Hello,

We supply toys to a large retail chain, which reopens our prices every spring. For next season it wants a camera quadcopter with an upright, tower-like body and four rotor arms that fold away. We expect to sell 40,000 a year. We aim to pay 23 euros each, packed, and must hold that for three seasons.

Folded, it has to stand in our gift box, which is 110 x 110 mm inside and 200 mm high. It must weigh less than 200 g. The buyer folds and opens the arms without tools, with no more than 5 N of thumb force at any catch. A spread arm must survive a 10 N knock at its rotor, up or down.

It should hover for 0.13 hours on a charge and send steady 720p video to a phone. Our battery approval covers one 3.7 V lithium cell, with 37 W at full throttle at that voltage. At 3.7 V the thrust must still be at least 1.2 times the weight. It charges from the Micro-B USB lead that we pack with our other toys, and flies with our present 2.4 GHz handset. Use is indoors or outdoors in dry weather, at 5 to 35 °C.

EN 71-1 and EN 62115 apply. The battery may be reached only with a tool, and nothing small may come loose when it is opened. Parents will change propellers at home with a small screwdriver. Our repair bench must be able to change a worn motor.

The factory is a plastics moulder with hand assembly benches. It can cut at most 24 new moulds for this product, and there is no soldering on the final line.

Please send us a proposal.

Kind regards

---

**What the box and the battery decide**

The box allows 110 mm of width and 200 mm of height, so everything long must end up vertical. The battery approval allows 37 W at 3.7 V, or 10 A. I set the flying mass at 161 g, a weight of 1.58 N, so each rotor lifts 0.4 N in hover. I size it for 0.7 N on a fresh cell. The 10 N knock is about six times the craft's weight, and it sizes the hinges.

**Arms that fold down beside the body**

Arms that fold up would stand 154 + 86.5 + 67.5 = 308 mm high. Arms that fold sideways leave four 135 mm propellers lying level, each longer than the box is wide. Folding down uses the height that the body already has.

The hinges sit 154 mm above the floor and 20.5 mm from the centre. An 86.5 mm arm plus a 67.5 mm blade makes 154 mm, so the folded blades end just above the floor. Spread, neighbouring rotors are 151 mm apart, which leaves 16 mm between the discs.

**Large, slow propellers on cheap motors**

A 65 mm propeller straight on the motor shaft would save the gears. Ideal hover power rises as the diameter falls, however. The 22 W that I expect in hover (6 A at 3.7 V) would become about 46 W, over the limit. So the propellers are 135 mm and geared.

The motor is a brushed 8.5 x 20 mm type, which needs only one transistor. A brushless motor would need a three-phase driver for each arm, which the price won't bear. Eight pinion teeth drive 45 on the gear, a ratio of 5.625. At 90 % efficiency the rated 1.4 mN m becomes 7.1 mN m, and the 1.85 mN m peak becomes 9.4. Hover needs 5.7 mN m at 4,500 rpm.

An upright motor would hang 9 mm out of the 11 mm deep arm, and a folded arm has only about 2 mm of room beside the column. So the motor lies along the arm and its pinion drives a crown gear, which doesn't need an exact end position of the pinion. At 2.85 A, on a fresh cell, the winding gives off 2.85² x 0.38 = 3.1 W. Slots over and under the motor let the rotor's wash through. The motor is rated for 2.2 A, so its temperature has to be measured.

The 1.95 mm stainless shaft runs in two oil-soaked bronze bushes. Lift passes from the gear's hub through a steel washer into the upper bush. The gear is acetal and the pinion nylon.

**Holding an arm level**

Friction alone could hold an arm in flight, because lift presses it against its stop. It can't hold against a knock of 10 x 86.5 = 865 N mm. So each arm has a sprung acetal bolt that snaps under a lintel in the head. As the arm rises, the head's central tower pushes the bolt back, and the user works the slider only to fold.

- **Knock from above:** the lintel bears 12.2 mm from the hinge and loads the bolt with 865 / 12.2 = 71 N. At the arm's heel, 3.2 mm away, the 4.6 x 2.4 mm bolt sees about 52 MPa. Acetal yields near 65.
- **Knock from below:** two stops 8.7 mm from the hinge share about 100 N.
- **Arm beam:** beside the slider's slot, 745 N mm gives about 15 MPa in the ABS.

The spring has a rate of 0.41 N/mm. It pushes with 1.6 N when seated and 4.0 N at the end of the 5.8 mm stroke. A rubber pad under the hinge lugs, squeezed 0.5 mm, is there to hold the arm at any other angle; its grip is still unmeasured.

**Keeping the picture steady**

I could hang only the camera pod on rubber, but it weighs about 10 g. The whole lower body, with cell and legs, is nearer 77 g by estimate. The head moves too, so the masses that count are about 9.4 and 42 g. On the same rubber the natural frequency is then √(42 / 9.4) = 2.1 times lower. The balls' stiffness must still show that it lies well below the rotors' 75 Hz. So the column hangs from the head on four hollow silicone balls, across a 5.1 mm gap. A pin through each ball has 6.5 mm heads that can't pass the 5.6 mm holes, so a knock can't pull the balls out of their plates and free the column.

**Column, cell and legs**

The column is a 39.6 mm square ABS tube with a 1.1 mm wall. Two plates close it, drawn together by posts that meet inside. A 900 mAh pouch cell stands in a smooth bay behind a door in the back. The door's screw has a plain waist. Once its thread has been driven through the door's tight hole, it stays there. The legs are PA6, which is tougher than ABS on landing, and the feet stand on a 72 mm square.

**Twenty-one moulds**

At 40,000 a year, moulding is the cheapest way to make the plastic pieces. All four arms use the same shell, cover, latch and gear, which need one mould each for 160,000 pieces. Only the collars, the propellers and the bought motors come in two hands. That makes 21 moulds, including the silicone one. Most pieces part in one plane, and hinge pins are laid in from above to save side cores in the carrier. The shafts are cold headed, then ground on their journals.

**Wiring without a soldering iron**

Three boards arrive with their leads soldered on. The flight board lies under the plastic crown, where its aerial is not screened. The power board stands behind the column's front face. The lamp board at the foot is to carry the USB socket, which isn't in the model yet. Main plugs are rated 15 A for 12 A on a fresh cell, and motor plugs 9 A. The leads between the assemblies have slack loops, so they can be plugged in the open before a board, the cap or the door shuts them in. The controller is to stop the motors if one stays blocked for 0.2 s, but its program is still missing.

**Building and repairing it**

Arms are built first, each with the collar that the colours of its motor's leads call for, and laid in the hinge carrier with their pins. The lock frame closes the pins in, then flight board, plugs and cap follow. The power board goes into the column, then the head and foot plate are drawn on to it. Lamp board, legs, pod, cell, door and propellers come last. One screw frees a propeller. The motor is pressed dry into its seat, but the gear lies under its pinion, and the hinge pin runs under the arm's cover. So the bench must open the head, lift out the arm, draw its pin, pull the collar and take off the cover first.

**Check against the brief**

- **Box:** met. Folded, it is 180.5 mm high and about 95 mm square, with the propellers turned a few degrees off the arms so that their tips pass the feet.
- **Mass under 200 g:** met. A tally of the pieces comes to about 171 g, 10 g more than I set, which leaves 29 g.
- **Thumb force:** the spring gives 4.0 N at most. Friction comes on top, so to be tested. Above 1 N of it, the spring must be softer.
- **10 N knock:** to be tested. The bolt has little reserve, about 1.2 against yield and less at 35 °C. If it bends, it must be thicker than 2.4 mm.
- **0.13 h hover:** at 6 A it takes 0.78 Ah, 87 % of the cell. To be tested.
- **One cell, 37 W:** one cell is met. The power is to be tested, because I expect 10 A at 3.7 V, which leaves nothing to spare. A fresh cell gives 12 A and exceeds 37 W for a while. Does your approval allow that? If not, the controller must cap the throttle.
- **Thrust 1.2 times weight at 3.7 V:** estimated at 1.36 with 171 g, to be tested. It will climb gently late in the charge, which is the price of one cell and small brushed motors.
- **Steady 720p video, handset, outdoor flight, temperature range:** to be tested.
- **USB Micro-B:** the leg frame has a window for the plug. The fit of your lead is to be tested.
- **EN 71-1 and EN 62115:** to be tested. The door needs a tool and keeps its screw. The blades are unguarded, so a test house must judge them before moulds are cut. Key and firmware cut the motors, which have no separate stop circuit but two watchdogs. Without these, a hung program could leave the blades turning and hurt a child. So the controllers on flight board and power board each have a watchdog chip, which cuts the motors after 0.2 s without a pulse from the program. The model leaves out the boards' chips, these two included, and the programs, so this hazard stays open until they are designed and tried.
- **Propeller change:** met, with one screw. A propeller of the wrong hand pushes down and can tip the craft over at take-off, so each hand has its own collar and hub, with three splines for one and four for the other. That costs a second collar mould. A wrong propeller stops 5.2 mm too high, where its screw ends 1.3 mm short of the collar. Whether a parent could still force it on is to be tested.
- **Motor change:** to be tested at the bench. It is slow, because the arm must come out of the head and its pressed collar off the shaft.
- **Moulds and soldering:** met, with 21 moulds of the 24 allowed, and only plugs on the final line.
- **23 euros:** not costed, so neither the price nor its hold over three seasons is shown. Parts, moulds, assembly and packing must be quoted first. Brushed motors, shared arm mouldings and mostly plain two-part moulds serve it.

design.py (build123d, millimetres) builds the pieces and their assembly, and ends with product, the parts list, where each made piece names the folder of its shop programs. Its other words: bodies: what moves as one, the first standing still; joins: how the copies of a body hold; joints: a tree, each at 0 in the pose drawn; stops: copies that meet at the end of a range; couples: gears, screws, belts and cables; springs: their two ends; cables: drawn only; order: each copy with the way it comes from, and how far; show: about six seconds of the product at work; yearly: how many are made in a year; spec: the ratings, loads, sizes and flows of such a product; turn: leaves its place by turning; drives: what moves each axis; balances: it walks, flies, swims or balances. Part 1 of 3:

FILE: design.py
"""Folding quadcopter: a head with four latching, geared rotor arms, and a column with cell, legs and camera that hangs from it on dampers."""
import functools
import math

from build123d import *


# ---- Mouldings and screws
WALL = 1.1
RIB = 1.0
DRAFT, RIB_DRAFT = 1.0, 0.6
GAP = 0.1  # between mouldings that sit in each other
PILOT, CLEAR, HEAD_ROOM, BOSS_D, CUP_D = 1.35, 1.9, 3.6, 3.8, 5.6  # for 1.7 mm tapping screws
SMALL_PILOT, SMALL_CLEAR, SMALL_HEAD_ROOM = 1.1, 1.5, 3.2  # for 1.4 mm tapping screws
SHORT_SCREW, MID_SCREW, LONG_SCREW, CAP_SCREW, TIP_ROOM = 5, 6, 8, 16, 0.7

# ---- Heights over the floor
CROWN_Z, SHOULDER_Z, NOTCH_Z, SKIRT_Z = 180.5, 171.9, 169.1, 148.3
HINGE_Z = 154
TOP_PLATE_Z, COLUMN_TOP, COLUMN_FOOT, FOOT_PLATE_Z = 143.2, 142, 62, 60.6
LEG_ROOT_Z, COLLAR_Z, POD_FLOOR = 53.5, 49.4, 29.5

# ---- Cap
CAP_W, CAP_DIAGONAL, CAP_CORNER, CAP_EDGE = 56.6, 59.8, 3, 2.2
CROWN_W, CROWN_CORNER, CROWN_DRAFT, CROWN_EDGE, CROWN_BLEND = 40.2, 10.5, 4, 2.2, 2.4
NOTCH_W, NOTCH_CORNER, NOTCH_EDGE = 14.8, 2, 0.5
CAP_SCREW_R, CAP_BOSS_Z = 23, 163.5

# ---- Hinge carrier and lock frame
HINGE_R = 20.5
PIN_D, PIN_L, PIN_HOLE = 2, 18, 2.15  # ISO 2338 pin
ARM_ROOM = 13.5  # between the cheeks
CHEEK_L, FLOOR_REACH = 4.6, 23
STOP_R, STOP_Y = (11.7, 13.7), (4.5, 6.5)  # posts under the arm's heel
FRAME_Z = HINGE_Z + PIN_D / 2
FRAME_W, FRAME_DIAGONAL = 52, 47
WEB_T, WEB_Y, WEB_TIE_X, GUSSET_TOP = 1.3, 2.3, 20.1, 168.5  # webs that lead the arms' moments to the cap screws
CARRIER_WEB_R, FRAME_WEB_R = 9, 7.6  # where the webs along an arm begin; the lock frame's run fully into the tower's wall
FRAME_SCREW, FRAME_SEAT = (23.6, 5.6), FRAME_Z + 4  # two screws shut the hinges before any wire is plugged
BRAKE_L, BRAKE_W, BRAKE_T, BRAKE_CORNER = 4.4, 13, 2, 0.5  # rubber of 70 Shore A under the hinge lugs, squeezed 0.5
TOWER_W, TOWER_DIAGONAL, TOWER_T, TOWER_TOP = 23, 22.4, 2, 171.2
BRACKET_W, BRACKET_Z = 4.8, (170.8, 172.4)  # carry the flight board, over the bolts' sweep
WAY_L, WAY_W, WAY_X = 18, 4.4, 7  # slot that passes the plugs of head and link leads, and where these hang in it
LEAD_NOTCH_R, LEAD_NOTCH_Z = (13.9, 16.9), 153.2  # lets the motor leads out sideways

# ---- Dampers
DAMPER_AT, DAMPER_D = 9.8, 9.8
DAMPER_NECK, DAMPER_BUTTON, DAMPER_BUTTON_H, DAMPER_BORE = 5.6, 7, 1.5, 3.6
DAMPER_Z, DAMPER_END = (SKIRT_Z + TOP_PLATE_Z) / 2, (SKIRT_Z - TOP_PLATE_Z) / 2 + WALL + DAMPER_BUTTON_H
SAFETY_D, SAFETY_HEAD, SAFETY_PLAY, FLANGE_T = 3.1, 6.5, 0.5, 0.5  # pins through the dampers, whose heads can't pass the plates
SAFETY_L = 2 * DAMPER_END + SAFETY_PLAY

# ---- Arm, from its hinge: x along it, z up in flight
ARM_L, ARM_W, ARM_HEEL, ARM_BOTTOM, ARM_TOP = 86.5, 13, -9, 3, 14
ARM_WALL, ARM_EDGE = 1.0, 1.8
ARM_CEILING, COVER_TOP = ARM_TOP - ARM_WALL, ARM_BOTTOM + ARM_WALL
POD_R, NECK_R = 12, 7
LUG_R, LUG_T = 3.1, 1.8
HUMP_X, HUMP_W, HUMP_SIDE, HUMP_TOP = (50.5, 74.5), 9.6, 15, 17
VENTS, VENT_PITCH, VENT_W, VENT_Z = 4, 4.6, 2, 15.1
OUTLET_L, OUTLET_W, STRINGER_H = 7, 6.2, 2.2  # air slots in the cover, and the ribs beside them
HOOD_END, HOOD_W, HOOD_TOP = 80.5, 5.7, 15.3
TURRET_D, TURRET_TOP, TURRET_EDGE, SHAFT_HOLE = 7, 15.6, 0.5, 2.5
TIP_X, TIP_D, TIP_TOP, TIP_EDGE = ARM_L + 11.8, 3.2, 11, 0.8
EAR_Z = 4.3  # seat of the tip screw
ARM_SCREWS_X, ARM_SCREW_Z = (3.5, 45.5), 4.6
PAD_X, PAD_W, PAD_H = (68.5, 77), 8, 1.8
SADDLES_X, SADDLE_W, JAW_L, LIP_TOP = (57.9, 67.1), 9.4, 1.5, 8.4
DOWEL_AT, DOWEL_D, DOWEL_L, DOWEL_PLAY, DOWEL_BOSS = (75.1, 4.4), 1.3, 2.5, 0.1, 3  # set the cover's bush under the shell's
LEAD_Y, LEAD_Z, LEAD_EXIT = 3.6, 5.7, (-5.5, -1.5)  # way of the motor leads
FOLD = 88.5

# ---- Latch
SLIDER_X, SLIDER_W, LATCH_TRAVEL, SLIDE_PLAY = (12, 29), 6.2, 5.8, 0.2
GRIPS, GRIP_PITCH, GRIP_W, GRIP_H = 5, 2.6, 0.9, 0.4
DISH_RIM, DISH_DEPTH, RIDGE_H = 0.9, 0.8, 1.5  # the thumb sinks into the slider and pushes against its last rib
BOLT_TIP, BOLT_W, BOLT_Z = -13.6, 4.6, (6.6, 9)
GATE_TOP, LINTEL_T = HINGE_Z + BOLT_Z[1] + 0.3, 2.8  # the bolt snaps under the lintel with 0.3 to spare
FORK_X, RISER_X = -6, 7.5
LATCH_PLATE_Z, LATCH_TAIL, LATCH_W = (11.9, 12.9), 35.5, 8.4
SPRING_X, SPRING_Z, SPRING_D, SPRING_WIRE, SPRING_COILS, SPRING_FREE = (29, 43.2), 10.2, 3, 0.32, 13, 18  # 1.6 N seated, 3.5 N as the bolt lets go

# ---- Rotor drive
MOTOR_D, MOTOR_L, MOTOR_SHAFT, MOTOR_E, MOTOR_NOSE = 8.5, 20, 1, 5, 3  # 8520 coreless motor
MOTOR_X, MOTOR_Z, MOTOR_GRIP = 73.4, 11, 0.08  # its front face, its axis, and by how much the shell's jaws are closer than its can
MODULE, PINION_TEETH, GEAR_TEETH, PINION_SHIFT, PRESSURE_ANGLE = 0.4, 8, 45, 0.3, 20
BACKLASH, TIP_CLEARANCE = 0.14, 0.2  # room for the stack of washer, bush and mouldings
DEDENDUM = 1.5  # of the pinion, in modules; the crown's long teeth stay in mesh through the shaft's end play
PINION_L, PINION_SEAT, PINION_BORE = 4.6, 3.9, 0.96  # pressed on until the shaft meets the floor of its bore
PINION_X = MOTOR_X + MOTOR_E - PINION_SEAT
TEETH_R, RIM_R, RIM_T = (8.8, 9.7), 8.2, 1.4
BUSH_D, BUSH_BORE, BUSH_L, BUSH_SEAT = 4, 2, 2.5, 3.95  # oil-soaked sintered bush
END_PLAY, SHAFT_FLANGE, SHAFT_FLANGE_T = 0.2, 3, 0.5  # the shaft's flange runs over the lower bush, and the gear is pressed home on it
SPOKES, SPOKE_W, GEAR_HUB_D, GEAR_HUB_Z, GEAR_BORE = 6, 1.4, 4.4, (COVER_TOP + BUSH_L + END_PLAY + SHAFT_FLANGE_T, 11.8), 1.9
SHAFT_D, SHAFT_Z, STUB_D, STUB_TOP = 1.95, (3.8, 15.4), 1.75, 21
WASHER_D, WASHER_BORE, WASHER_T = 5, 2.2, 0.3  # ISO 7089 M2
UPPER_BUSH_Z = GEAR_HUB_Z[1] + WASHER_T
BUSH_BOSS_D = 6.2
COLLAR_D, COLLAR_H, COLLAR_GAP = 5.7, 4, 0.4
COLLAR_BORE, SPIGOT_D, SPIGOT_CORE, SPIGOT_H, SPIGOT_ROUND = 1.7, 4.2, 2.8, 6.5, 1.2
SPLINES_A, SPLINES_B, SPLINE_R, SPLINE_W = 3, 4, 2, 0.9  # on the other hand's collar, a propeller stops too high for its screw
PROP_Z = TURRET_TOP + COLLAR_GAP + COLLAR_H
COLLAR_SEAT = STUB_TOP - TURRET_TOP - COLLAR_GAP  # pressed on until the shaft meets the floor of its bore

# ---- Propeller, from the foot of its hub
HUB_D, HUB_H, PROP_SCREW_Z = 6.3, 9.3, 7.6
BLADE_EDGE = 0.8  # blunt edges that fill in the mould
# radius; leading edge y, z; trailing edge y, z; camber; thickness (z from the top of the hub)
BLADE = [(0, 4.8, -1.1, -4.8, -1.1, 0.3, 1.6), (6, 5.9, -0.2, -5.8, -3.3, 0.8, 1.5), (12, 6, 0.1, -9.4, -6.2, 1.2, 1.4),
         (17, 6, 0.1, -12.3, -8.1, 1.4, 1.3), (21, 6, 0.1, -13.1, -8.5, 1.5, 1.3), (27, 6, 0.1, -12.3, -7.8, 1.4, 1.2),
         (57, 6, 0.1, -6.9, -3.7, 0.8, 1.0), (61, 5.5, 0, -6.2, -3.2, 0.7, 1.0), (64, 3.3, -0.3, -5.6, -2.8, 0.5, 1.0),
         (66.5, -0.5, -1.1, -5.1, -2.4, 0.2, 1.0), (67.5, -2.8, -1.7, -4.4, -2.2, 0.1, 1.0)]
BLADE_TWIST, BLADE_SECTIONS = 0.2, 25

# ---- Column
COLUMN_W, COLUMN_CORNER, COLUMN_DRAFT = 39.6, 10.5, 0.5
COLUMN_TAPER = (COLUMN_TOP - COLUMN_FOOT) * math.tan(math.radians(COLUMN_DRAFT))
KEY_Z, KEY_R, KEY_SLOT, KEY_NECK, KEY_ROOT = 126, 4.5, 0.8, 4.4, 118.5
SIGN_R, SIGN_LINE, SIGN_DEPTH = 2.5, 0.7, 0.35
GAUGE_Z, GAUGE_PITCH, GAUGE_HOLE, GAUGE_SINK = 97.5, 10.2, 3.4, 4
LAMP_D, LAMP_L, LAMP_FLANGE, LAMP_PITCH, LAMP_WIRE, LAMP_HOLE = 3, 5.2, 3.8, 2.54, 0.5, 0.9  # T-1 lamp
LAMP_TIP, GAUGE_TIP = 21.5, 20
BEZEL_D, BEZEL_FACE, BEZEL_HOLE = 5.4, 20.3, 2.96
BEZEL_BACK, BEZEL_FLANGE = LAMP_TIP - LAMP_L + 1, 6.4  # on the lamp's own flange, and behind the walls
LAMP_BEND_R, LAMP_WINDOW_R, LAMP_WINDOW_W = 14.8, 13.8, 4.4
SPIGOT_DEPTH = 2  # of both plates in the column
TIES, TIE_Z, TIE_D = [(-14.8, -5.8), (14.8, -5.8)], 102, 4.8  # posts that draw both plates against the column
TIE_RIB_END, TIE_RIB_H, CROSS_RIB_Y, CROSS_RIB_H = 13, 8, 3.5, 4  # lead the rear dampers' pull to those posts
CELL_T, CELL_W, CELL_L, CELL_BOARD, CELL_Z = 8.5, 25, 52, 3.5, 68  # 852552 pouch cell
FOAM_L, FOAM_W, FOAM_T, FOAM_SQUEEZED, FOAM_CORNER, FOAM_Z = 14, 52, 6, 4.4, 1, 103.5  # on the door; it holds the cell and its plug
BAY_WALL, BAY_PLAY, BAY_CORNER, BAY_H = 1, 0.4, 1, 63  # smooth bay round the cell, with a shelf for its plug
BAY_DEPTH, SHELF_H = FOAM_SQUEEZED + CELL_T, CELL_L + CELL_BOARD + BAY_PLAY + BAY_WALL + 2 * GAP
BAY_WINDOWS, BAY_WINDOW, BAY_WINDOW_PITCH, BAY_WINDOW_CORNER, SHELF_NOTCH_X = 3, (17, 13), 16.5, 3, 5.5
DOOR_W, DOOR_Z, DOOR_CORNER, DOOR_BEVEL, DOOR_PLAY = 29, (66.5, 138), 2, 20, 0.15  # cell door in the back
DOOR_RIB_X, DOOR_RIB_H, DOOR_TAB_W, DOOR_TAB_L, DOOR_SCREW_Z, DOOR_CUP = 8.3, 3.4, 4, 1.8, 133.5, 2.6
DOOR_SCREW, WAIST_L, WAIST_D = 10, 5.5, 1.15  # its thread is run through the door's tight hole, which then keeps it

# ---- Leg frame and camera pod
BASE_W, BASE_CORNER, ARCH_H, ARCH_W = 39.4, 10.4, 0.7, 12
FOOT_R, FOOT_D, FOOT_H = 51, 7.6, 1.3
LEG_TOE_R, LEG_TOE_ROUND, LEG_T, LEG_WRAP, LEG_HOLLOW = 52.9, 5, (2.3, 2.9), 62, (55, 20)
LEG_ROOT_W, LEG_TOE_W = 20, 4.6
LEG_SLOT_TOP, LEG_SLOT_END, LEG_SLOT_W, LEG_SLOT_CORNER = 46.5, 42.5, (8.6, 2.6), 2
DECK_Z, DECK_T, DECK_WINDOW = 52.5, 1.4, (7.4, 8)
BASE_SCREWS = [(-12.5, 12.5), (12.5, -12.5)]
USB_X, USB_W, USB_H = 7, 8.2, 3.4  # window for a USB Micro-B plug
POD_W, POD_CORNER, POD_EDGE = 35.8, 7.5, 6.5
POD_D = 30
NUB_X, NUB_D, NUB_H = 10.6, 2.6, 3.5
POD_SCREW_X, POD_POST_TOP = 7, 45.5
LENS_Z, LENS_D, LENS_HOLE, CAMERA_W, CAMERA_Y = 41, 7, 6, 14, 5.2
POD_VENTS, POD_VENT_PITCH, POD_VENT_W, POD_VENT_L = 3, 2.8, 1.5, 15  # in its floor
GILLS, GILL_X, GILL_Z, GILL_L = 4, 7.6, 43.5, 5  # in its far side
WIFI_W, WIFI_Z, WIFI_Y, MODULE_T, WIFI_CAN_H, WIFI_SOCKET_Z = 19, (32, 50), -6.5, 1, 2, 37
SINK_W, SINK_H, SINK_BASE, SINK_FINS, SINK_FIN = 14, 4, 0.8, 6, 0.7

# ---- Boards, plugs and sockets
FLIGHT_W, FLIGHT_CORNER, FLIGHT_T, FLIGHT_Z, FLIGHT_HOLES = 34, 7, 0.8, 175, 12.4
RING_BORE, RING_CORD, RING_SQUEEZED, FLIGHT_HOLE = 3, 1, 0.8, 3.2
MOTOR_SOCKET_R = 8.3
POWER_W, POWER_Z, POWER_CORNER, POWER_T, POWER_Y, POWER_SLOT = 24, (66, 138), 1, 1, -12, 1.6
TOP_SLOT_X, FOOT_SLOT_X, TOP_FUNNEL, FOOT_FUNNEL = (3.8, 5.6), (5, 6.6), 1, 4.2  # posts that catch and hold the power board's ends
MAIN_SOCKET_X, MAIN_SOCKET_Z, SWITCH_Z = 7.6, 108, 128  # the switch lies under the key's free end
LAMP_BOARD_W, LAMP_BOARD_CORNER, LAMP_BOARD_T, LAMP_BOARD_Z = 36, 9, 0.8, 57.7
LINK_SOCKET, CHARGE_SOCKET, CAMERA_LEAD = (-6.3, -8.1), (8.3, -8.1), (0, -1)
DRIVER_WAY = 4  # notches in the lamp board under the tie screws
HEAVY_WIRE, MOTOR_WIRE, THIN_WIRE, HEAVY_HOLE, THIN_HOLE = 1.8, 1, 0.8, 1.3, 0.6  # 20, 26 and 28 AWG, and the holes they are soldered in
BEND = 3  # least radius of a wire's bend, in diameters
AERIAL_HOLE = (6.5, 15.4)  # in the flight board
SUPPLY_HOLES = [(6, y) for y in (1.35, -1.35)]  # over the tower
LINK_HOLES = [(x, y) for x in (-6.2, -4.7) for y in (-0.75, 0.75)]  # likewise
CHARGE_HOLES = [(CHARGE_SOCKET[0] + x, 72) for x in (-1, 1)]  # in the power board
ZH = dict(pitch=1.5, ends=3, depth=3.5, height=4.5, plug=1.2, hole=0.7, offset=0.45)  # JST ZH, 1 A
BT3 = dict(width=7.4, thick=4, length=7, plug=5, pitch=3, pin=1.2, hole=1.4)
BT2 = dict(width=6.2, thick=3.2, length=6, plug=3, pitch=2.6, pin=1, hole=1.2)
SWITCH_W, SWITCH_BODY, SWITCH_H, SWITCH_BUTTON, SWITCH_TRAVEL, SWITCH_LEGS = 6, 3.5, 5, 3.5, 0.25, (7.5, 4.5)  # 6 x 6 x 5 tactile switch

ARMS = {"front left": (225, FOLD, 1, 7.5), "front right": (315, FOLD, -1, 3.5), "rear right": (45, 0, 1, -92), "rear left": (135, 0, -1, 111)}

LOW = (Align.CENTER, Align.CENTER, Align.MIN)
CUT = Mode.SUBTRACT


# ---------------------------------------------------------------- features that many pieces share
def both(half):
    return (-half, half)


def slope(height, angle):
    return height * math.tan(math.radians(angle))


def drafted(outline, z0, z1, draft=RIB_DRAFT, mode=Mode.ADD):
    """Extrudes a sketch from z0 to z1, up or down, narrowing by the draft."""
    prism = Solid.extrude(outline.face().translate((0, 0, z0)), Vector(0, 0, z1 - z0))
    sides = [face for face in prism.faces() if abs(face.normal_at().Z) < 0.5]
    add(prism.draft(sides, Plane((0, 0, z0), z_dir=(0, 0, z1 - z0)), draft), mode=mode)


def rib(x, y, z0, z1, mode=Mode.ADD, corner=0, draft=RIB_DRAFT):
    """A drafted rib, pad or pocket between the limits x and y, with its root on z0."""
    with BuildSketch() as outline:
        with Locations((sum(x) / 2, sum(y) / 2)):
            Rectangle(abs(x[1] - x[0]), abs(y[1] - y[0]))
        if corner:
            fillet(outline.vertices(), corner)
    drafted(outline.sketch, z0, z1, draft, mode)


def post(d, z0, z1, mode=Mode.ADD, draft=RIB_DRAFT):
    """A drafted boss or cored hole that is d across at its tip, z1."""
    root = d / 2 + slope(abs(z1 - z0), draft)
    with Locations((0, 0, min(z0, z1))):
        Cone(*((root, d / 2) if z1 > z0 else (d / 2, root)), abs(z1 - z0), align=LOW, mode=mode)


def bore(d, z0, z1, lead_in=0.0):
    """A plain hole from its mouth at z0 to z1."""
    with Locations((0, 0, min(z0, z1))):
        Cylinder(d / 2, abs(z1 - z0), align=LOW, mode=CUT)
    if lead_in:
        post(d, z0, z0 + math.copysign(lead_in, z1 - z0), CUT, 45)


def pilot(z0, z1, d=PILOT):
    """A cored hole for a tapping screw, d across at half its depth, with a lead-in."""
    post(d - slope(abs(z1 - z0), RIB_DRAFT), z0, z1, CUT)
    post(d - 0.2, z0, z0 + math.copysign(0.4, z1 - z0), CUT, 45)


def screw_cup(z0, z1, hole=CLEAR):
    """A hollow post from the outer face z0 to z1, whose floor takes a screw's head."""
    way = math.copysign(1, z1 - z0)
    post(CUP_D, z0 + way * WALL / 2, z1)
    post(HEAD_ROOM, z0, z1 - way * RIB, CUT)
    bore(hole, z1, z1 - way * RIB)


def octagon(flats, diagonal, corner):
    with BuildSketch() as outline:
        Rectangle(flats, flats)
        Rectangle(diagonal, diagonal, rotation=45, mode=Mode.INTERSECT)
        fillet(outline.vertices(), corner)
    return outline.sketch


def rounded(width, corner, inset=0.0, depth=None):
    with BuildSketch() as outline:
        RectangleRounded(width - 2 * inset, (depth or width) - 2 * inset, corner - inset)
    return outline.sketch


def oval(x, width):
    with BuildSketch() as outline:
        with Locations((sum(x) / 2, 0)):
            SlotOverall(x[1] - x[0], width)
    return outline.sketch


def diagonals():
    return PolarLocations(0, 4, 45)


def damper_places():
    return GridLocations(2 * DAMPER_AT, 2 * DAMPER_AT, 2, 2)


def cable_way(z0, z1):
    rib(both(WAY_L / 2), both(WAY_W / 2), z0, z1, CUT, corner=1)


# ---------------------------------------------------------------- head
@functools.cache
def cap_body(inset=0.0):
    shoulder = SHOULDER_Z - inset
    with BuildPart() as body:
        drafted(octagon(CAP_W - 2 * inset, CAP_DIAGONAL - 2 * inset, CAP_CORNER - inset), SKIRT_Z, shoulder, DRAFT)
        fillet(body.edges().group_by(Axis.Z)[-1], CAP_EDGE - inset)
        drafted(rounded(CROWN_W, CROWN_CORNER, inset), shoulder, CROWN_Z - inset, CROWN_DRAFT)
        fillet(body.edges().group_by(Axis.Z)[-1], CROWN_EDGE - inset)
        ledge = body.faces().filter_by(Plane.XY).sort_by(Axis.Z)[1]
        fillet(ledge.inner_wires()[0].edges(), CROWN_BLEND + inset)
    return body.part


def cap_notch():
    with BuildPart() as notch:
        rib((FLOOR_REACH, CAP_DIAGONAL), both(NOTCH_W / 2), SKIRT_Z, NOTCH_Z)
        fillet(notch.edges().group_by(Axis.Z)[-1].filter_by(Axis.X), NOTCH_CORNER)
    return notch.part


@functools.cache
def make_cap():
    with BuildPart() as cap:
        add(cap_body())
        add(cap_body(WALL), mode=CUT)
        with diagonals():
            add(cap_notch(), mode=CUT)
        outside = cap_body().shell()
        lips = [edge for edge in cap.edges(Select.LAST) if edge.center().Z > SKIRT_Z + GAP and outside.distance_to(edge @ 0.5) < GAP / 10]
        fillet(lips, NOTCH_EDGE)
        with PolarLocations(CAP_SCREW_R, 4):  # bosses, each tied to the skirt
            post(BOSS_D - 0.3, SHOULDER_Z - WALL / 2, CAP_BOSS_Z)
            rib((0, CAP_W / 2 - CAP_SCREW_R - WALL), both(RIB / 2 + GAP), SHOULDER_Z - WALL, CAP_BOSS_Z + 1)
            pilot(CAP_BOSS_Z, SHOULDER_Z - WALL)
    return cap.part


def pin_saddle():
    with BuildPart() as saddle:
        with BuildSketch(Plane.XZ), Locations((HINGE_R, HINGE_Z + PIN_D)):
            SlotCenterToCenter(2 * PIN_D, PIN_HOLE, rotation=90)
            Rectangle(1.8 * PIN_D, 1.8 * PIN_D, rotation=45)  # lead-in
        extrude(amount=PIN_L / 2 + 2 * GAP, both=True)
    return saddle.part


def webs(foot, z0, z1):
    """In each quarter between two arms: a tie across both hinge pins, which carries the cap screw, and a web along each arm."""
    with PolarLocations(0, 4):
        rib((WEB_TIE_X, WEB_TIE_X + WEB_T), both(WEB_TIE_X - ARM_ROOM / math.sqrt(2) - GAP), z0, z1)
    with diagonals():
        for side in (-1, 1):
            rib((foot, HINGE_R + PIN_D), (side * ARM_ROOM / 2, side * (ARM_ROOM / 2 + WEB_T)), z0, z1)


FRAME_SCREWS = [Rotation(0, 0, turn) * Pos(*FRAME_SCREW) for turn in (90, 270)]


@functools.cache
def make_hinge_carrier():
    """Floor of the head: saddles for the hinge pins, stops for the arms, and the dampers' upper seats"""
    floor, inset = SKIRT_Z + WALL, WALL + 2 * GAP
    cheek = (ARM_ROOM / 2, PIN_L / 2 + 2 * GAP + RIB)
    with BuildPart() as carrier:
        drafted(octagon(CAP_W - 2 * inset, CAP_DIAGONAL - 2 * inset, CAP_CORNER - inset), SKIRT_Z, floor, DRAFT)
        webs(CARRIER_WEB_R, floor, FRAME_Z)
        with PolarLocations(WEB_Y + WEB_T / 2, 4):  # a pair from cap screw to cap screw, both ways
            rib(both(WEB_T / 2), both(CAP_SCREW_R - RIB), floor, FRAME_Z)
        with diagonals():
            rib((FLOOR_REACH, CAP_DIAGONAL), both(ARM_ROOM / 2), SKIRT_Z, floor, CUT)
            rib((HINGE_R - BRAKE_L / 2 - GAP - RIB, HINGE_R - BRAKE_L / 2 - GAP), both(ARM_ROOM / 2 + GAP), floor, floor + BRAKE_T / 3)  # kerb of the friction pad
            for side in (-1, 1):
                rib((HINGE_R - CHEEK_L / 2, HINGE_R + CHEEK_L / 2), [side * y for y in cheek], floor, FRAME_Z)
                rib(STOP_R, [side * y for y in STOP_Y], floor, HINGE_Z + ARM_BOTTOM)
                rib(STOP_R, (side * sum(STOP_Y) / 2, side * (ARM_ROOM + WEB_T) / 2), floor, FRAME_Z)
            add(pin_saddle(), mode=CUT)
            rib(LEAD_NOTCH_R, (GAP - ARM_ROOM / 2, -ARM_ROOM / 2 - WEB_T - BEND * MOTOR_WIRE), FRAME_Z, LEAD_NOTCH_Z, CUT)
        with PolarLocations(CAP_SCREW_R, 4):
            screw_cup(SKIRT_Z, FRAME_Z)
        with Locations(*FRAME_SCREWS):
            post(BOSS_D + 0.8, floor, FRAME_Z)
            pilot(FRAME_Z, FRAME_SEAT - LONG_SCREW - TIP_ROOM)
        with damper_places():
            bore(DAMPER_NECK, SKIRT_Z, floor, 0.3)
        rib(both(WAY_L / 2), both(WEB_Y + GAP), FRAME_Z, floor, CUT)
        cable_way(floor, SKIRT_Z)
    return carrier.part


def make_friction_pad():
    """Brakes both lugs of an arm, so that it stays at any angle"""
    with BuildPart() as pad:
        extrude(rounded(BRAKE_L, BRAKE_CORNER, depth=BRAKE_W), BRAKE_T)
    return pad.part


def gate():
    with BuildPart() as opening:
        rib((TOWER_DIAGONAL / 4, TOWER_DIAGONAL / 2 + GAP), both(BOLT_W / 2 + 3 * SLIDE_PLAY), FRAME_Z, GATE_TOP)
        fillet(opening.edges().group_by(Axis.Z)[-1].filter_by(Axis.X), 0.8)
    return opening.part


def tower_room():
    """The wall is thicker round the gates; each bolt snaps under the lintel that is left above."""
    with BuildPart() as room:
        drafted(octagon(TOWER_W - 2 * TOWER_T, TOWER_DIAGONAL - 2 * LINTEL_T, 1), FRAME_Z, TOWER_TOP)
        with diagonals():
            add(gate())
    return room.part


def lead_cell():
    """Open from below; it passes a motor's plug and keeps the slack of its leads."""
    reach = WEB_TIE_X + GAP / 2
    apex = (ARM_ROOM / 2 + WEB_T) * math.sqrt(2) + GAP
    with BuildSketch() as cell:
        Polygon((apex, 0), (reach - GAP, apex - reach + GAP), (reach - GAP, reach - GAP - apex), align=None)
        fillet(cell.vertices(), 1)
    return cell.sketch


def gussets():
    """The two webs along an arm climb toward the tower."""
    foot, thinning = FRAME_WEB_R, slope(CAP_BOSS_Z - FRAME_Z - WALL, RIB_DRAFT)
    with BuildPart() as pair:
        for side in (-1, 1):
            rib((foot + thinning, HINGE_R), (side * (ARM_ROOM / 2 + thinning), side * (ARM_ROOM / 2 + WEB_T - thinning)), CAP_BOSS_Z, GUSSET_TOP)
        split(bisect_by=Plane((HINGE_R, 0, CAP_BOSS_Z), z_dir=(GUSSET_TOP - CAP_BOSS_Z, 0, HINGE_R - foot)), keep=Keep.BOTTOM)
    return pair.part


@functools.cache
def make_lock_frame():
    """Shuts the pins in their saddles and carries the flight board. The tower's faces push the bolts back as the arms rise"""
    top, standoff, ring_seat = FRAME_Z + WALL, FLIGHT_HOLES * math.sqrt(2), FLIGHT_Z - RING_SQUEEZED
    with BuildPart() as frame:
        drafted(octagon(FRAME_W, FRAME_DIAGONAL, 1), FRAME_Z, top)
        with diagonals():
            rib((TOWER_DIAGONAL / 2, FRAME_W), both(ARM_ROOM / 2), top, FRAME_Z, CUT)
        with PolarLocations(0, 4):
            drafted(lead_cell(), top, FRAME_Z, mode=CUT)
        webs(FRAME_WEB_R, top, CAP_BOSS_Z)
        drafted(octagon(TOWER_W, TOWER_DIAGONAL, 1 + WEB_T), FRAME_Z, TOWER_TOP)
        with diagonals():
            add(gussets())
        with diagonals():  # brackets; each screw seats on a spigot, which sets its ring's squeeze
            rib((TOWER_DIAGONAL / 2 - RIB, TOWER_DIAGONAL / 2), both(BRACKET_W / 2), BRACKET_Z[0], GATE_TOP)
            drafted(oval((TOWER_DIAGONAL / 2 - LINTEL_T, standoff + BRACKET_W / 2 + GAP), BRACKET_W + 2 * GAP), *BRACKET_Z)
            with Locations((standoff, 0)):
                post(BRACKET_W, BRACKET_Z[1], ring_seat)
                post(RING_BORE, ring_seat, FLIGHT_Z + FLIGHT_T)
                pilot(FLIGHT_Z + FLIGHT_T, BRACKET_Z[0])
        add(tower_room(), mode=CUT)
        with PolarLocations(CAP_SCREW_R, 4):
            post(BOSS_D + 0.2, top, CAP_BOSS_Z)
            rib((WEB_TIE_X + WEB_T / 2 - CAP_SCREW_R, 0), both(BOSS_D / 2), top, CAP_BOSS_Z)
            post(CLEAR, CAP_BOSS_Z, FRAME_Z, CUT)
        with Locations(*FRAME_SCREWS):
            post(BOSS_D + 0.2, top, FRAME_SEAT)
            rib((WEB_TIE_X + WEB_T / 2 - FRAME_SCREW[0], 0), both(BOSS_D / 2), top, FRAME_SEAT)
            post(CLEAR, FRAME_SEAT, FRAME_Z, CUT)
    return frame.part


@functools.cache
def make_damper():
    """Hollow ball with a neck and a button at each end, about its middle."""
    half, neck, belly = (SKIRT_Z - TOP_PLATE_Z) / 2, DAMPER_NECK / 2, DAMPER_D / 2
    seat, under, end = math.sqrt(belly ** 2 - half ** 2), half + WALL, DAMPER_END
    outside = [(seat, half), (neck, half), (neck, under), (DAMPER_BUTTON / 2, under), (DAMPER_BUTTON / 2, under + 0.4), (neck - 0.1, end),
               (DAMPER_BORE / 2, end), (DAMPER_BORE / 2, half - WALL), (neck, half - WALL)]
    with BuildPart() as damper:
        with BuildSketch(Plane.XZ):
            with BuildLine():
                Polyline(*outside)
                Polyline(*[(r, -z) for r, z in outside])
                ThreePointArc((seat, half), (belly, 0), (seat, -half))
                ThreePointArc((neck, half - WALL), (belly - 1.5, 0), (neck, WALL - half))
            make_face()
        revolve(axis=Axis.Z)
    return damper.part


@functools.cache
def make_safety_pin():
    """Sticks in a damper's upper neck and hangs free in its lower one, where a flanged screw ends it"""
    with BuildPart() as pin:
        post(SAFETY_HEAD, 0, RIB)
        post(DAMPER_BORE, 0, -DAMPER_BUTTON_H - WALL)
        post(SAFETY_D, 0, -SAFETY_L)
        pilot(-SAFETY_L, SHORT_SCREW + TIP_ROOM - SAFETY_L)
        post(PILOT, RIB, SHORT_SCREW + TIP_ROOM + RIB - SAFETY_L, CUT)
    return pin.part


# ---------------------------------------------------------------- arm
def arm_plan(inset):
    with BuildSketch() as plan:
        with Locations((ARM_HEEL + inset, 0)):
            Rectangle(ARM_L - ARM_HEEL - inset, ARM_W - 2 * inset, align=(Align.MIN, Align.CENTER))
        with Locations((ARM_L, 0)):
            Circle(POD_R - inset)
        fillet(plan.vertices().filter_by_position(Axis.X, ARM_L - POD_R, ARM_L), NECK_R + inset)
    return plan.sketch


@functools.cache
def arm_body(inset=0.0):
    """Beam and pod; the heel is round about the hinge."""
    top = ARM_TOP - inset
    with BuildPart() as body:
        drafted(arm_plan(inset), ARM_BOTTOM, top, DRAFT)
        with BuildSketch(Plane.XZ):
            Circle(top)
            Rectangle(2 * ARM_L, top, align=(Align.MIN, Align.MIN))
        extrude(amount=2 * POD_R, both=True, mode=Mode.INTERSECT)
        sides = [e for e in body.edges() if min(v.Z for v in e.vertices()) > ARM_BOTTOM + 1 and abs(e.center().Y) + max(e.center().X - ARM_L, 0) > 1]
        fillet(sides, ARM_EDGE - inset)
    return body.part


def hump(x, width, side, top):
    """A low vault on the arm's back."""
    with BuildSketch(Plane.YZ.offset(x[0])) as vault:
        with BuildLine():
            Polyline((-width / 2, side), (-width / 2 - GAP, ARM_CEILING), (width / 2 + GAP, ARM_CEILING), (width / 2, side))
            ThreePointArc((width / 2, side), (0, top), (-width / 2, side))
        make_face()
    extrude(vault.sketch, x[1] - x[0], dir=(1, 0, 0))


def motor_room():
    """The hump's hollow stands clear of the can, so that the rotor's wash runs in at the vents, round the motor and out of the cover."""
    half, wall = HUMP_W / 2, ARM_WALL - GAP
    with BuildPart() as room:
        with BuildSketch(Plane.YZ.offset(HUMP_X[0] + ARM_WALL)):
            with BuildLine():
                flank = [(half - wall - GAP / 2, HUMP_SIDE - wall / 2), (half - wall, ARM_TOP), (half - GAP, ARM_CEILING - GAP)]
                Polyline(*flank, *[(-y, z) for y, z in flank[::-1]])
                ThreePointArc(flank[0], (0, HUMP_TOP - wall), (-flank[0][0], flank[0][1]))
            make_face()
        extrude(amount=HUMP_X[1] - HUMP_X[0] - 2 * ARM_WALL, dir=(1, 0, 0))
    return room.part


def motor_seat(d, jaws=0.0):
    """Through both saddles; with jaws, it runs on below the axis into a lead-in."""
    with BuildPart() as seat:
        with BuildSketch(Plane.YZ.offset(SADDLES_X[0] - RIB)), Locations((0, MOTOR_Z)):
            Circle(d / 2)
            if jaws:
                Polygon((d / 2, 0), (-d / 2, 0), (-d / 2, -jaws / 2), (-d / 2 - 3 * GAP, -jaws), (d / 2 + 3 * GAP, -jaws), (d / 2, -jaws / 2), align=None)
        extrude(amount=SADDLES_X[1] - SADDLES_X[0] + 2 * RIB, dir=(1, 0, 0))
    return seat.part


def saddle():
    """A rib across the arm and its hump."""
    with BuildPart() as part:
        rib(both(0.6), both(ARM_W / 2 - ARM_WALL + GAP), HUMP_TOP, MOTOR_Z - JAW_L)
        with BuildSketch(Plane.YZ):
            with Locations((0, MOTOR_Z)):
                Circle(HUMP_TOP - MOTOR_Z - ARM_WALL / 2)
                Rectangle(ARM_W, 2 * (ARM_CEILING - MOTOR_Z + GAP))
        extrude(amount=RIB, both=True, mode=Mode.INTERSECT)
    return part.part


def dowel_places():
    return Locations(*[(DOWEL_AT[0], y) for y in both(DOWEL_AT[1])])


def vent_places():
    return [(sum(HUMP_X) / 2 + (k - (VENTS - 1) / 2) * VENT_PITCH, 0) for k in range(VENTS)]


def hinge_lug():
    with BuildPart() as lug:
        rib(both(LUG_R), (ARM_W / 2 - LUG_T, ARM_W / 2), ARM_BOTTOM, -LUG_R)
        fillet(lug.edges().group_by(Axis.Z)[0].filter_by(Axis.Y), LUG_R - 2 * GAP)
    return lug.part


def tip_boss():
    with BuildPart() as boss:
        post(TIP_D, EAR_Z + RIB, TIP_TOP)
        fillet(boss.edges().group_by(Axis.Z)[-1], TIP_EDGE)
    return boss.part


def heel_window():
    """The bolt passes through the heel's wall, whose sill carries it."""
    with BuildPart() as window:
        with Locations((ARM_HEEL, 0, sum(BOLT_Z) / 2)):
            Box(3 * ARM_WALL, BOLT_W + 2 * SLIDE_PLAY, BOLT_Z[1] - BOLT_Z[0] + 3 * GAP)
    return window.part


@functools.cache
def make_arm_shell():
    boss_foot, seat = ARM_SCREW_Z + RIB, SPRING_D / 2 + SLIDE_PLAY
    with BuildPart() as shell:
        add(arm_body())
        hump(HUMP_X, HUMP_W, HUMP_SIDE, HUMP_TOP)
        rib((HUMP_X[1] - RIB, HOOD_END), both(HOOD_W / 2), ARM_CEILING, HOOD_TOP, corner=0.6, draft=3)
        with Locations((ARM_L, 0)):
            post(TURRET_D, ARM_CEILING, TURRET_TOP, draft=3)
        fillet(shell.edges(Select.LAST).filter_by(GeomType.CIRCLE).sort_by(Axis.Z)[-1], TURRET_EDGE)
        add(arm_body(ARM_WALL), mode=CUT)
        # room for motor and pinion, and the vents over the motor
        add(motor_room(), mode=CUT)
        rib((HUMP_X[1] - 2 * ARM_WALL, HOOD_END - ARM_WALL), both(HOOD_W / 2 - ARM_WALL), MOTOR_Z, HOOD_TOP - ARM_WALL, CUT)
        with Locations((0, 0, VENT_Z)), Locations(*vent_places()):
            Box(VENT_W, ARM_W, HUMP_TOP - VENT_Z + 1, align=LOW, mode=CUT)
        with Locations(*[(x, 0) for x in SADDLES_X]):  # saddles whose jaws grip the can
            add(saddle())
        add(motor_seat(MOTOR_D - MOTOR_GRIP, JAW_L), mode=CUT)
        with dowel_places():
            post(DOWEL_BOSS, ARM_CEILING, COVER_TOP)
            post(DOWEL_D + DOWEL_PLAY - 2 * slope(ARM_CEILING - COVER_TOP - DOWEL_L, RIB_DRAFT), COVER_TOP, ARM_CEILING, CUT)
            post(DOWEL_D, COVER_TOP, COVER_TOP + 0.3, CUT, 45)
        # slot of the latch's slider, and its bolt's way through the heel
        drafted(oval((SLIDER_X[0], SLIDER_X[1] + LATCH_TRAVEL), SLIDER_W + 2 * SLIDE_PLAY), ARM_CEILING, ARM_TOP, mode=CUT)
        add(heel_window(), mode=CUT)
        # hinge lugs
        for turn in (0, 180):
            with Locations(Rotation(0, 0, turn)):
                rib(both(LUG_R + GAP), (ARM_W / 2 - LUG_T - GAP, ARM_W / 2 - ARM_WALL / 2), ARM_CEILING - GAP, ARM_BOTTOM)
                add(hinge_lug())
        Cylinder(PIN_HOLE / 2, 2 * ARM_W, rotation=(90, 0, 0), mode=CUT)
        # seat of the latch spring and the cover's bosses
        rib((LATCH_TAIL + LATCH_TRAVEL + 0.4, ARM_SCREWS_X[1]), both(seat + RIB), ARM_CEILING, SPRING_Z - SPRING_D / 2)
        rib((LATCH_TAIL, SPRING_X[1]), both(seat), SPRING_Z - SPRING_D / 2, SPRING_Z + seat, CUT)
        with Locations(*[(x, 0) for x in ARM_SCREWS_X]):
            post(BOSS_D - 0.3, ARM_CEILING, boss_foot)
            pilot(boss_foot, ARM_CEILING - GAP)
        # upper bush seat
        with Locations((ARM_L, 0)):
            post(BUSH_BOSS_D, ARM_CEILING, UPPER_BUSH_Z + 0.2)
            bore(BUSH_SEAT, UPPER_BUSH_Z + 0.2, UPPER_BUSH_Z + BUSH_L, 0.3)
            bore(SHAFT_HOLE, UPPER_BUSH_Z, TURRET_TOP)
        # the tip's screw boss stands out of the pod
        with Locations((TIP_X, 0)):
            add(tip_boss())
            rib((-TIP_D / 2 - GAP, -ARM_WALL / 2), both(TIP_D / 2 + GAP), ARM_CEILING, EAR_Z + RIB)
            rib(both(TIP_D), both(TIP_D / 2 + 2 * GAP), ARM_BOTTOM, EAR_Z + RIB, CUT)
            pilot(EAR_Z + RIB, EAR_Z + SHORT_SCREW + TIP_ROOM, SMALL_PILOT)
    return shell.part


@functools.cache
def make_arm_cover():
    """Shuts the arm from below; carries the latch, cradles the motor and holds the lower bush"""
    rear, under_bolt = MOTOR_X - MOTOR_L - 2 * GAP, BOLT_Z[0] - SLIDE_PLAY
    with BuildPart() as cover:
        drafted(arm_plan(ARM_WALL + GAP), ARM_BOTTOM, COVER_TOP, DRAFT)
        for side in (-1, 1):  # notches for the lugs and the motor leads
            rib(both(LUG_R + 2 * GAP), (side * (ARM_W / 2 - LUG_T - 2 * GAP), side * ARM_W), ARM_BOTTOM, COVER_TOP, CUT)
            rib(LEAD_EXIT, (side * (LEAD_Y - RIB), side * ARM_W), ARM_BOTTOM, COVER_TOP, CUT)
        # rails under the bolt and the spring
        rib((ARM_HEEL + ARM_WALL + 2 * GAP, ARM_SCREWS_X[0] - CUP_D / 2 + 0.4), both(WALL / 2), COVER_TOP, under_bolt)
        rib((ARM_SCREWS_X[0] + CUP_D / 2 - 0.4, RISER_X + LATCH_TRAVEL + 2), both(WALL / 2), COVER_TOP, under_bolt)
        rib((SPRING_X[0] - 2, SPRING_X[1]), both(WALL / 2), COVER_TOP, SPRING_Z - SPRING_D / 2 - GAP)
        with Locations(*[(x, 0) for x in ARM_SCREWS_X]):
            screw_cup(ARM_BOTTOM, ARM_SCREW_Z + RIB)
        # saddles that close under the motor, its end lips, the dowels, and the air's way out
        with Locations(*[(x, 0) for x in SADDLES_X]):
            rib(both(0.7), both(SADDLE_W / 2), COVER_TOP, MOTOR_Z - JAW_L - 3 * GAP)
        add(motor_seat(MOTOR_D), mode=CUT)
        for x in ((rear - WALL, rear), (MOTOR_X, MOTOR_X + WALL)):
            rib(x, both(MOTOR_D / 4), COVER_TOP, LIP_TOP)
        with dowel_places():
            post(DOWEL_D, COVER_TOP, COVER_TOP + DOWEL_L)
        with Locations((sum(SADDLES_X) / 2, 0)), GridLocations(0, (OUTLET_W + RIB) / 2, 1, 2):
            rib(both(OUTLET_L / 2), both((OUTLET_W - RIB) / 4), COVER_TOP, ARM_BOTTOM, CUT, corner=0.5)
        for side in (-1, 1):
            rib((ARM_SCREWS_X[1] - CUP_D / 2, DOWEL_AT[0] - DOWEL_BOSS / 2 - 3 * GAP), (side * (SADDLE_W / 2 - RIB / 2), side * (SADDLE_W / 2 + RIB / 2)), COVER_TOP, COVER_TOP + STRINGER_H)
        # the pad that rests on the column, round the last air slot
        rib(PAD_X, both(PAD_W / 2), ARM_BOTTOM, ARM_BOTTOM - PAD_H, corner=0.5)
        rib((PAD_X[0] + RIB, PAD_X[1] - RIB), both(PAD_W / 2 - RIB), ARM_BOTTOM - PAD_H, ARM_BOTTOM, CUT)
        rib((PAD_X[0] + RIB + GAP, MOTOR_X - RIB / 2), both(PAD_W / 2 - RIB - GAP), COVER_TOP, ARM_BOTTOM, CUT)
        with Locations((ARM_L, 0)):
            post(BUSH_BOSS_D, COVER_TOP, COVER_TOP + BUSH_L - 0.2)
            bore(BUSH_SEAT, COVER_TOP + BUSH_L - 0.2, COVER_TOP, 0.3)
            bore(SHAFT_HOLE, ARM_BOTTOM, COVER_TOP)
        with Locations((TIP_X, 0)):  # raised ear for the tip screw
            rib((-SMALL_HEAD_ROOM / 2 - WALL, TIP_D / 2), both(TIP_D / 2), ARM_BOTTOM, EAR_Z + RIB, corner=1)
            rib((-SMALL_HEAD_ROOM / 2, TIP_D), both(TIP_D / 2 + GAP), ARM_BOTTOM, EAR_Z, CUT)
            bore(SMALL_CLEAR, EAR_Z, EAR_Z + RIB)
    return cover.part


@functools.cache
def make_latch():
    """Thumb slider and bolt in one; its fork passes the arm's root boss."""
    seat, boss, dish = SPRING_D / 2 + SLIDE_PLAY, BOSS_D / 2 + GAP, ARM_TOP - DISH_DEPTH
    with BuildPart() as latch:
        rib((BOLT_TIP, FORK_X + 1), both(BOLT_W / 2), *BOLT_Z)
        chamfer(latch.faces().sort_by(Axis.X)[0].edges(), 0.4)
        rib((FORK_X, RISER_X + 0.5), both(LATCH_W / 2), *BOLT_Z)
        drafted(oval((ARM_SCREWS_X[0] - LATCH_TRAVEL - boss, ARM_SCREWS_X[0] + boss), 2 * boss), *BOLT_Z, mode=CUT)
        with BuildSketch(Plane.XZ):  # slanted riser up to the slider's plate
            Polygon((RISER_X - 1, BOLT_Z[0]), (RISER_X + 1.2, BOLT_Z[0]), (RISER_X + 3.2, LATCH_PLATE_Z[0]), (RISER_X + 3.2, LATCH_PLATE_Z[1]),
                    (RISER_X + 1.4, LATCH_PLATE_Z[1]), align=None)
        extrude(amount=LATCH_W / 2 - 0.5, both=True)
        rib((RISER_X + 2, LATCH_TAIL), both(LATCH_W / 2), *LATCH_PLATE_Z)
        drafted(oval(SLIDER_X, SLIDER_W), LATCH_PLATE_Z[1], ARM_TOP)
        chamfer(latch.edges().group_by(Axis.Z)[-1], 0.3)
        drafted(oval((SLIDER_X[0] + DISH_RIM, SLIDER_X[1] - DISH_RIM), SLIDER_W - 2 * DISH_RIM), ARM_TOP, dish, 10, CUT)
        for k, height in enumerate([GRIP_H] * (GRIPS - 1) + [RIDGE_H]):
            with Locations((sum(SLIDER_X) / 2 + (k - (GRIPS - 1) / 2) * GRIP_PITCH, 0)):
                rib(both((GRIP_W + height / 2) / 2), both(SLIDER_W / 2 - DISH_RIM + 2 * GAP), dish, dish + height, draft=10)
        rib((RISER_X + 1.8, LATCH_TAIL), both(seat + RIB), LATCH_PLATE_Z[0], SPRING_Z - SPRING_D / 2)  # two keels, which end as the spring's channel
        for x in ((RISER_X + 3.4, SPRING_X[0] - WALL), (SPRING_X[0], LATCH_TAIL + 1)):
            rib(x, both(seat), SPRING_Z - SPRING_D / 2, LATCH_PLATE_Z[0], CUT)
    return latch.part


def make_latch_spring():
    with BuildPart() as spring:
        Cylinder(SPRING_D / 2, SPRING_X[1] - SPRING_X[0], align=LOW)
        bore(SPRING_D - 2 * SPRING_WIRE, 0, SPRING_X[1] - SPRING_X[0])
    return spring.part


# ---------------------------------------------------------------- rotor drive
PINION_R = MODULE * PINION_TEETH / 2
PINION_BASE = PINION_R * math.cos(math.radians(PRESSURE_ANGLE))
PINION_TIP, PINION_ROOT = PINION_R + MODULE * (1 + PINION_SHIFT), PINION_R - MODULE * (DEDENDUM - PINION_SHIFT)
GEAR_TIP_Z, GEAR_ROOT_Z = MOTOR_Z - PINION_ROOT - TIP_CLEARANCE, MOTOR_Z - PINION_TIP - TIP_CLEARANCE


def pinion_half_tooth(r):
    """Half the angle that a pinion tooth takes at radius r."""
    involute = lambda a: math.tan(a) - a
    pressure = math.radians(PRESSURE_ANGLE)
    return (math.pi / 2 + 2 * PINION_SHIFT * math.tan(pressure)) / PINION_TEETH + involute(pressure) - involute(math.acos(min(PINION_BASE / r, 1)))


@functools.cache
def make_pinion():
    flank = lambda r, side: (r * math.cos(pinion_half_tooth(r)), side * r * math.sin(pinion_half_tooth(r)))
    with BuildSketch() as tooth:
        with BuildLine():
            for side in (-1, 1):
                ThreePointArc(*[flank(r, side) for r in (PINION_BASE, (PINION_BASE + PINION_TIP) / 2, PINION_TIP)])
            Line(flank(PINION_TIP, -1), flank(PINION_TIP, 1))
            Polyline(flank(PINION_BASE, -1), flank(PINION_ROOT / 2, -1), flank(PINION_ROOT / 2, 1), flank(PINION_BASE, 1))
        make_face()
    with BuildPart() as pinion:
        with BuildSketch():
            Circle(PINION_ROOT)
            with PolarLocations(0, PINION_TEETH):
                add(tooth.sketch)
        extrude(amount=PINION_L)
        bore(PINION_BORE, 0, PINION_SEAT, 0.15)
    return pinion.part


def crown_tooth_section(r):
    """At each radius the crown tooth is the rack tooth that rolls on the pinion there."""
    rolling = r * PINION_TEETH / GEAR_TEETH
    lean = math.tan(math.acos(PINION_BASE / rolling))
    half = lambda z: rolling * (math.pi / PINION_TEETH - pinion_half_tooth(rolling)) - BACKLASH / 2 + lean * (MOTOR_Z - rolling - z)
    with BuildSketch(Plane.YZ.offset(r)) as section:
        Polygon((-half(GEAR_ROOT_Z), GEAR_ROOT_Z), (half(GEAR_ROOT_Z), GEAR_ROOT_Z), (half(GEAR_TIP_Z), GEAR_TIP_Z), (-half(GEAR_TIP_Z), GEAR_TIP_Z), align=None)
    return section.sketch.face()


@functools.cache
def make_crown_gear():
    """Spoked wheel with its teeth on the upper face"""
    under = GEAR_ROOT_Z - RIM_T
    with BuildPart() as tooth:
        loft([crown_tooth_section(r) for r in TEETH_R], ruled=True)
    with BuildPart() as gear:
        with BuildSketch(Plane.XY.offset(under)):
            Circle(TEETH_R[1] + 0.05)
            Circle(RIM_R, mode=CUT)
            with PolarLocations((RIM_R + 1) / 2, SPOKES):
                Rectangle(RIM_R, SPOKE_W)
        extrude(amount=RIM_T)
        post(GEAR_HUB_D, under, GEAR_HUB_Z[1])
        post(GEAR_HUB_D, under, GEAR_HUB_Z[0])
        bore(GEAR_BORE, *GEAR_HUB_Z, 0.3)
        with PolarLocations(0, GEAR_TEETH, 180 + 180 / GEAR_TEETH):
            add(tooth.part)
    return gear.part


SHAFT_END = 0.2  # chamfers
SHAFT_FLANGE_Z = GEAR_HUB_Z[0] - SHAFT_FLANGE_T

SHAFT_PROFILE = [(0, SHAFT_Z[0]), (SHAFT_D / 2 - SHAFT_END, SHAFT_Z[0]), (SHAFT_D / 2, SHAFT_Z[0] + SHAFT_END),
                 (SHAFT_D / 2, SHAFT_FLANGE_Z), (SHAFT_FLANGE / 2, SHAFT_FLANGE_Z), (SHAFT_FLANGE / 2, GEAR_HUB_Z[0]), (SHAFT_D / 2, GEAR_HUB_Z[0]),
                 (SHAFT_D / 2, SHAFT_Z[1] - SHAFT_END), (STUB_D / 2, SHAFT_Z[1]), (STUB_D / 2, STUB_TOP - SHAFT_END), (STUB_D / 2 - SHAFT_END, STUB_TOP), (0, STUB_TOP)]


def make_rotor_shaft():
    """Knurled under the gear and under the collar"""
    with BuildPart() as shaft:
        with BuildSketch(Plane.XZ):
            Polygon(*SHAFT_PROFILE, align=None)
        revolve(axis=Axis.Z)
    return shaft.part


def spigot(splines, play, z0, height, mode):
    """Round at its root, with driving splines above, whose number tells the hand."""
    root, top = z0 + SPIGOT_ROUND, z0 + height
    post(SPIGOT_D + play - 2 * slope(SPIGOT_ROUND, RIB_DRAFT), z0, root + play, mode)
    post(SPIGOT_CORE + play - 2 * slope(top - root, RIB_DRAFT), root, top, mode)
    with PolarLocations(0, splines):
        rib((RIB, SPLINE_R + play / 2), both((SPLINE_W + play) / 2), root, top, mode)


def keyed_collar(splines):
    """Pressed on the shaft; its spigot drives the propeller and takes its screw."""
    with BuildPart() as collar:
        post(COLLAR_D, COLLAR_H, 0)
        spigot(splines, 0, COLLAR_H, SPIGOT_H, Mode.ADD)
        bore(COLLAR_BORE, 0, COLLAR_SEAT, 0.2)
        bore(SMALL_PILOT, COLLAR_H + SPIGOT_H, COLLAR_H + PROP_SCREW_Z - SHORT_SCREW - TIP_ROOM, 0.2)
    return collar.part


@functools.cache
def make_collar_a():
    """Takes propeller A only."""
    return keyed_collar(SPLINES_A)


@functools.cache
def make_collar_b():
    """Takes propeller B only."""
    return keyed_collar(SPLINES_B)


def even_rows(rows, count):
    """Rows at even steps along the leading edge, on curves through the given ones that never overshoot them."""
    steps = [math.dist(a[:2], b[:2]) for a, b in zip(rows, rows[1:])]
    rates = [[(v - u) / h for u, v in zip(a, b)] for a, b, h in zip(rows, rows[1:], steps)]
    slopes = [[1, 0, BLADE_TWIST, 0, -BLADE_TWIST, 0, 0], *([2 * p * q / (p + q) if p * q > 0 else 0 for p, q in zip(a, b)] for a, b in zip(rates, rates[1:])), rates[-1]]
    out = []
    for i in range(count):
        s, k = i * sum(steps) / (count - 1), 0
        while k < len(steps) - 1 and s > steps[k]:
            s, k = s - steps[k], k + 1
        t, h = s / steps[k], steps[k]
        out.append([(1 + 2 * t) * (1 - t) ** 2 * a + t * (1 - t) ** 2 * h * p + t * t * (3 - 2 * t) * b + t * t * (t - 1) * h * q
                    for a, b, p, q in zip(rows[k], rows[k + 1], slopes[k], slopes[k + 1])])
    return out


def blade_stations():
    """Both blades from tip to tip: x, the edge toward +y, the edge toward -y, camber and thickness."""
    one = [(r, (y1, HUB_H + z1), (y0, HUB_H + z0), camber, t) for r, y1, z1, y0, z0, camber, t in even_rows(BLADE, BLADE_SECTIONS)]
    return [(-r, (-b[0], b[1]), (-a[0], a[1]), camber, t) for r, a, b, camber, t in one[:0:-1]] + one


def blade_section(x, a, b, camber, thickness):
    """Two parabolas between blunt edges."""
    y, z = (a[0] + b[0]) / 2, (a[1] + b[1]) / 2 + 2 * camber
    with BuildSketch(Plane.YZ.offset(x)) as section:
        with BuildLine():
            for side in (-1, 1):
                Bezier((a[0], a[1] + side * BLADE_EDGE / 2), (y, z + side * (thickness - BLADE_EDGE / 2)), (b[0], b[1] + side * BLADE_EDGE / 2))
            for end in (a, b):
                Line((end[0], end[1] - BLADE_EDGE / 2), (end[0], end[1] + BLADE_EDGE / 2))
        make_face()
    return section.sketch.face()


def keyed_propeller(splines):
    with BuildPart() as propeller:
        loft([blade_section(*station) for station in blade_stations()])
        post(HUB_D - 0.2, HUB_H - 1.1, 0)
        spigot(splines, GAP, 0, SPIGOT_H + GAP, CUT)
        bore(SMALL_HEAD_ROOM, HUB_H + 1, PROP_SCREW_Z)
        bore(SMALL_CLEAR, PROP_SCREW_Z, SPIGOT_H)
    return propeller.part


@functools.cache
def make_propeller_a():
    """Turns anticlockwise, seen from above."""
    return keyed_propeller(SPLINES_A)


@functools.cache
def make_propeller_b():
    """Turns clockwise."""
    with BuildPart() as propeller:
        add(keyed_propeller(SPLINES_B))
        mirror(about=Plane.XZ, mode=Mode.REPLACE)
    return propeller.part


# ---------------------------------------------------------------- column
def column_face(z):
    """How far the column's flat faces lie from its axis."""
    return COLUMN_W / 2 - slope(z - COLUMN_FOOT, COLUMN_DRAFT)


@functools.cache
def column_body(inset=0.0):
    with BuildPart() as body:
        drafted(rounded(COLUMN_W, COLUMN_CORNER, inset), COLUMN_FOOT, COLUMN_TOP, COLUMN_DRAFT)
    return body.part


def bezel_notches():
    for turn in ((90, 0, 0), (0, 90, 0)):
        with Locations((0, 0, COLUMN_FOOT)):
            Cylinder(BEZEL_D / 2 + GAP / 2, 2 * COLUMN_W, rotation=turn, mode=CUT)


GAUGE_HEIGHTS = [GAUGE_Z + k * GAUGE_PITCH for k in (1, 0, -1)]


def door_opening(play=0.0):
    """Its sides are bevelled, so that the door can't be pushed in."""
    with BuildPart() as opening:
        for depth in (0, 5):
            with BuildSketch(Plane.XZ.offset(depth - COLUMN_W / 2 - GAP)), Locations((0, sum(DOOR_Z) / 2)):
                RectangleRounded(DOOR_W - 2 * (slope(depth, DOOR_BEVEL) + play), DOOR_Z[1] - DOOR_Z[0] - 2 * play, DOOR_CORNER - play)
        loft(ruled=True)
    return opening.part


def on_door(z):
    """A place on the door's inner face, with z pointing in."""
    return Location((0, column_face(z) - WALL, z), (90 + COLUMN_DRAFT, 0, 0))


DOOR_SEAT = column_face(DOOR_SCREW_Z) - DOOR_CUP
DOOR_SCREW_AT = Location((0, 0, DOOR_SCREW_Z), (-90, 0, 0))


@functools.cache
def make_cell_door():
    """Hooks behind the sill and is shut by one screw"""
    sill, behind = DOOR_Z[0] + DOOR_PLAY, column_face(DOOR_Z[0]) - WALL - DOOR_PLAY
    with BuildPart() as door:
        add(column_body())
        add(column_body(WALL), mode=CUT)
        add(door_opening(DOOR_PLAY), mode=Mode.INTERSECT)
        with Locations(on_door(sill + 1)), GridLocations(2 * DOOR_RIB_X, 0, 2, 1):
            rib(both(WALL / 2), (0, BAY_H), -WALL / 2, DOOR_RIB_H)
        with Locations((0, behind, sill)), GridLocations(2 * DOOR_RIB_X - DOOR_TAB_W + WALL + 2 * GAP, 0, 2, 1):
            Box(DOOR_TAB_W, WALL, 2 * DOOR_TAB_L, align=(Align.CENTER, Align.MAX, Align.CENTER))
            Box(DOOR_TAB_W, WALL, DOOR_TAB_L, align=LOW)
        with Locations(DOOR_SCREW_AT):
            screw_cup(column_face(DOOR_SCREW_Z) + GAP, DOOR_SEAT, PILOT)
    return door.part


BAY_AT = on_door(CELL_Z)


def bay_outline(low, high, grow=0.0):
    """Between two heights over the bay's floor; its sides lean out, for the draft of the column's core."""
    half = lambda y: CELL_W / 2 + BAY_PLAY + grow + slope(y, COLUMN_DRAFT)
    with BuildSketch() as outline:
        Polygon((-half(low), low), (half(low), low), (half(high), high), (-half(high), high), align=None)
        fillet(outline.vertices(), BAY_CORNER + grow)
    return outline.sketch


@functools.cache
def bay_body():
    with BuildPart() as body:
        with Locations(BAY_AT):
            drafted(bay_outline(-BAY_WALL - 2 * GAP, BAY_H, BAY_WALL), -WALL, BAY_DEPTH + BAY_WALL, DRAFT)
        add(column_body(WALL / 2), mode=Mode.INTERSECT)
    return body.part
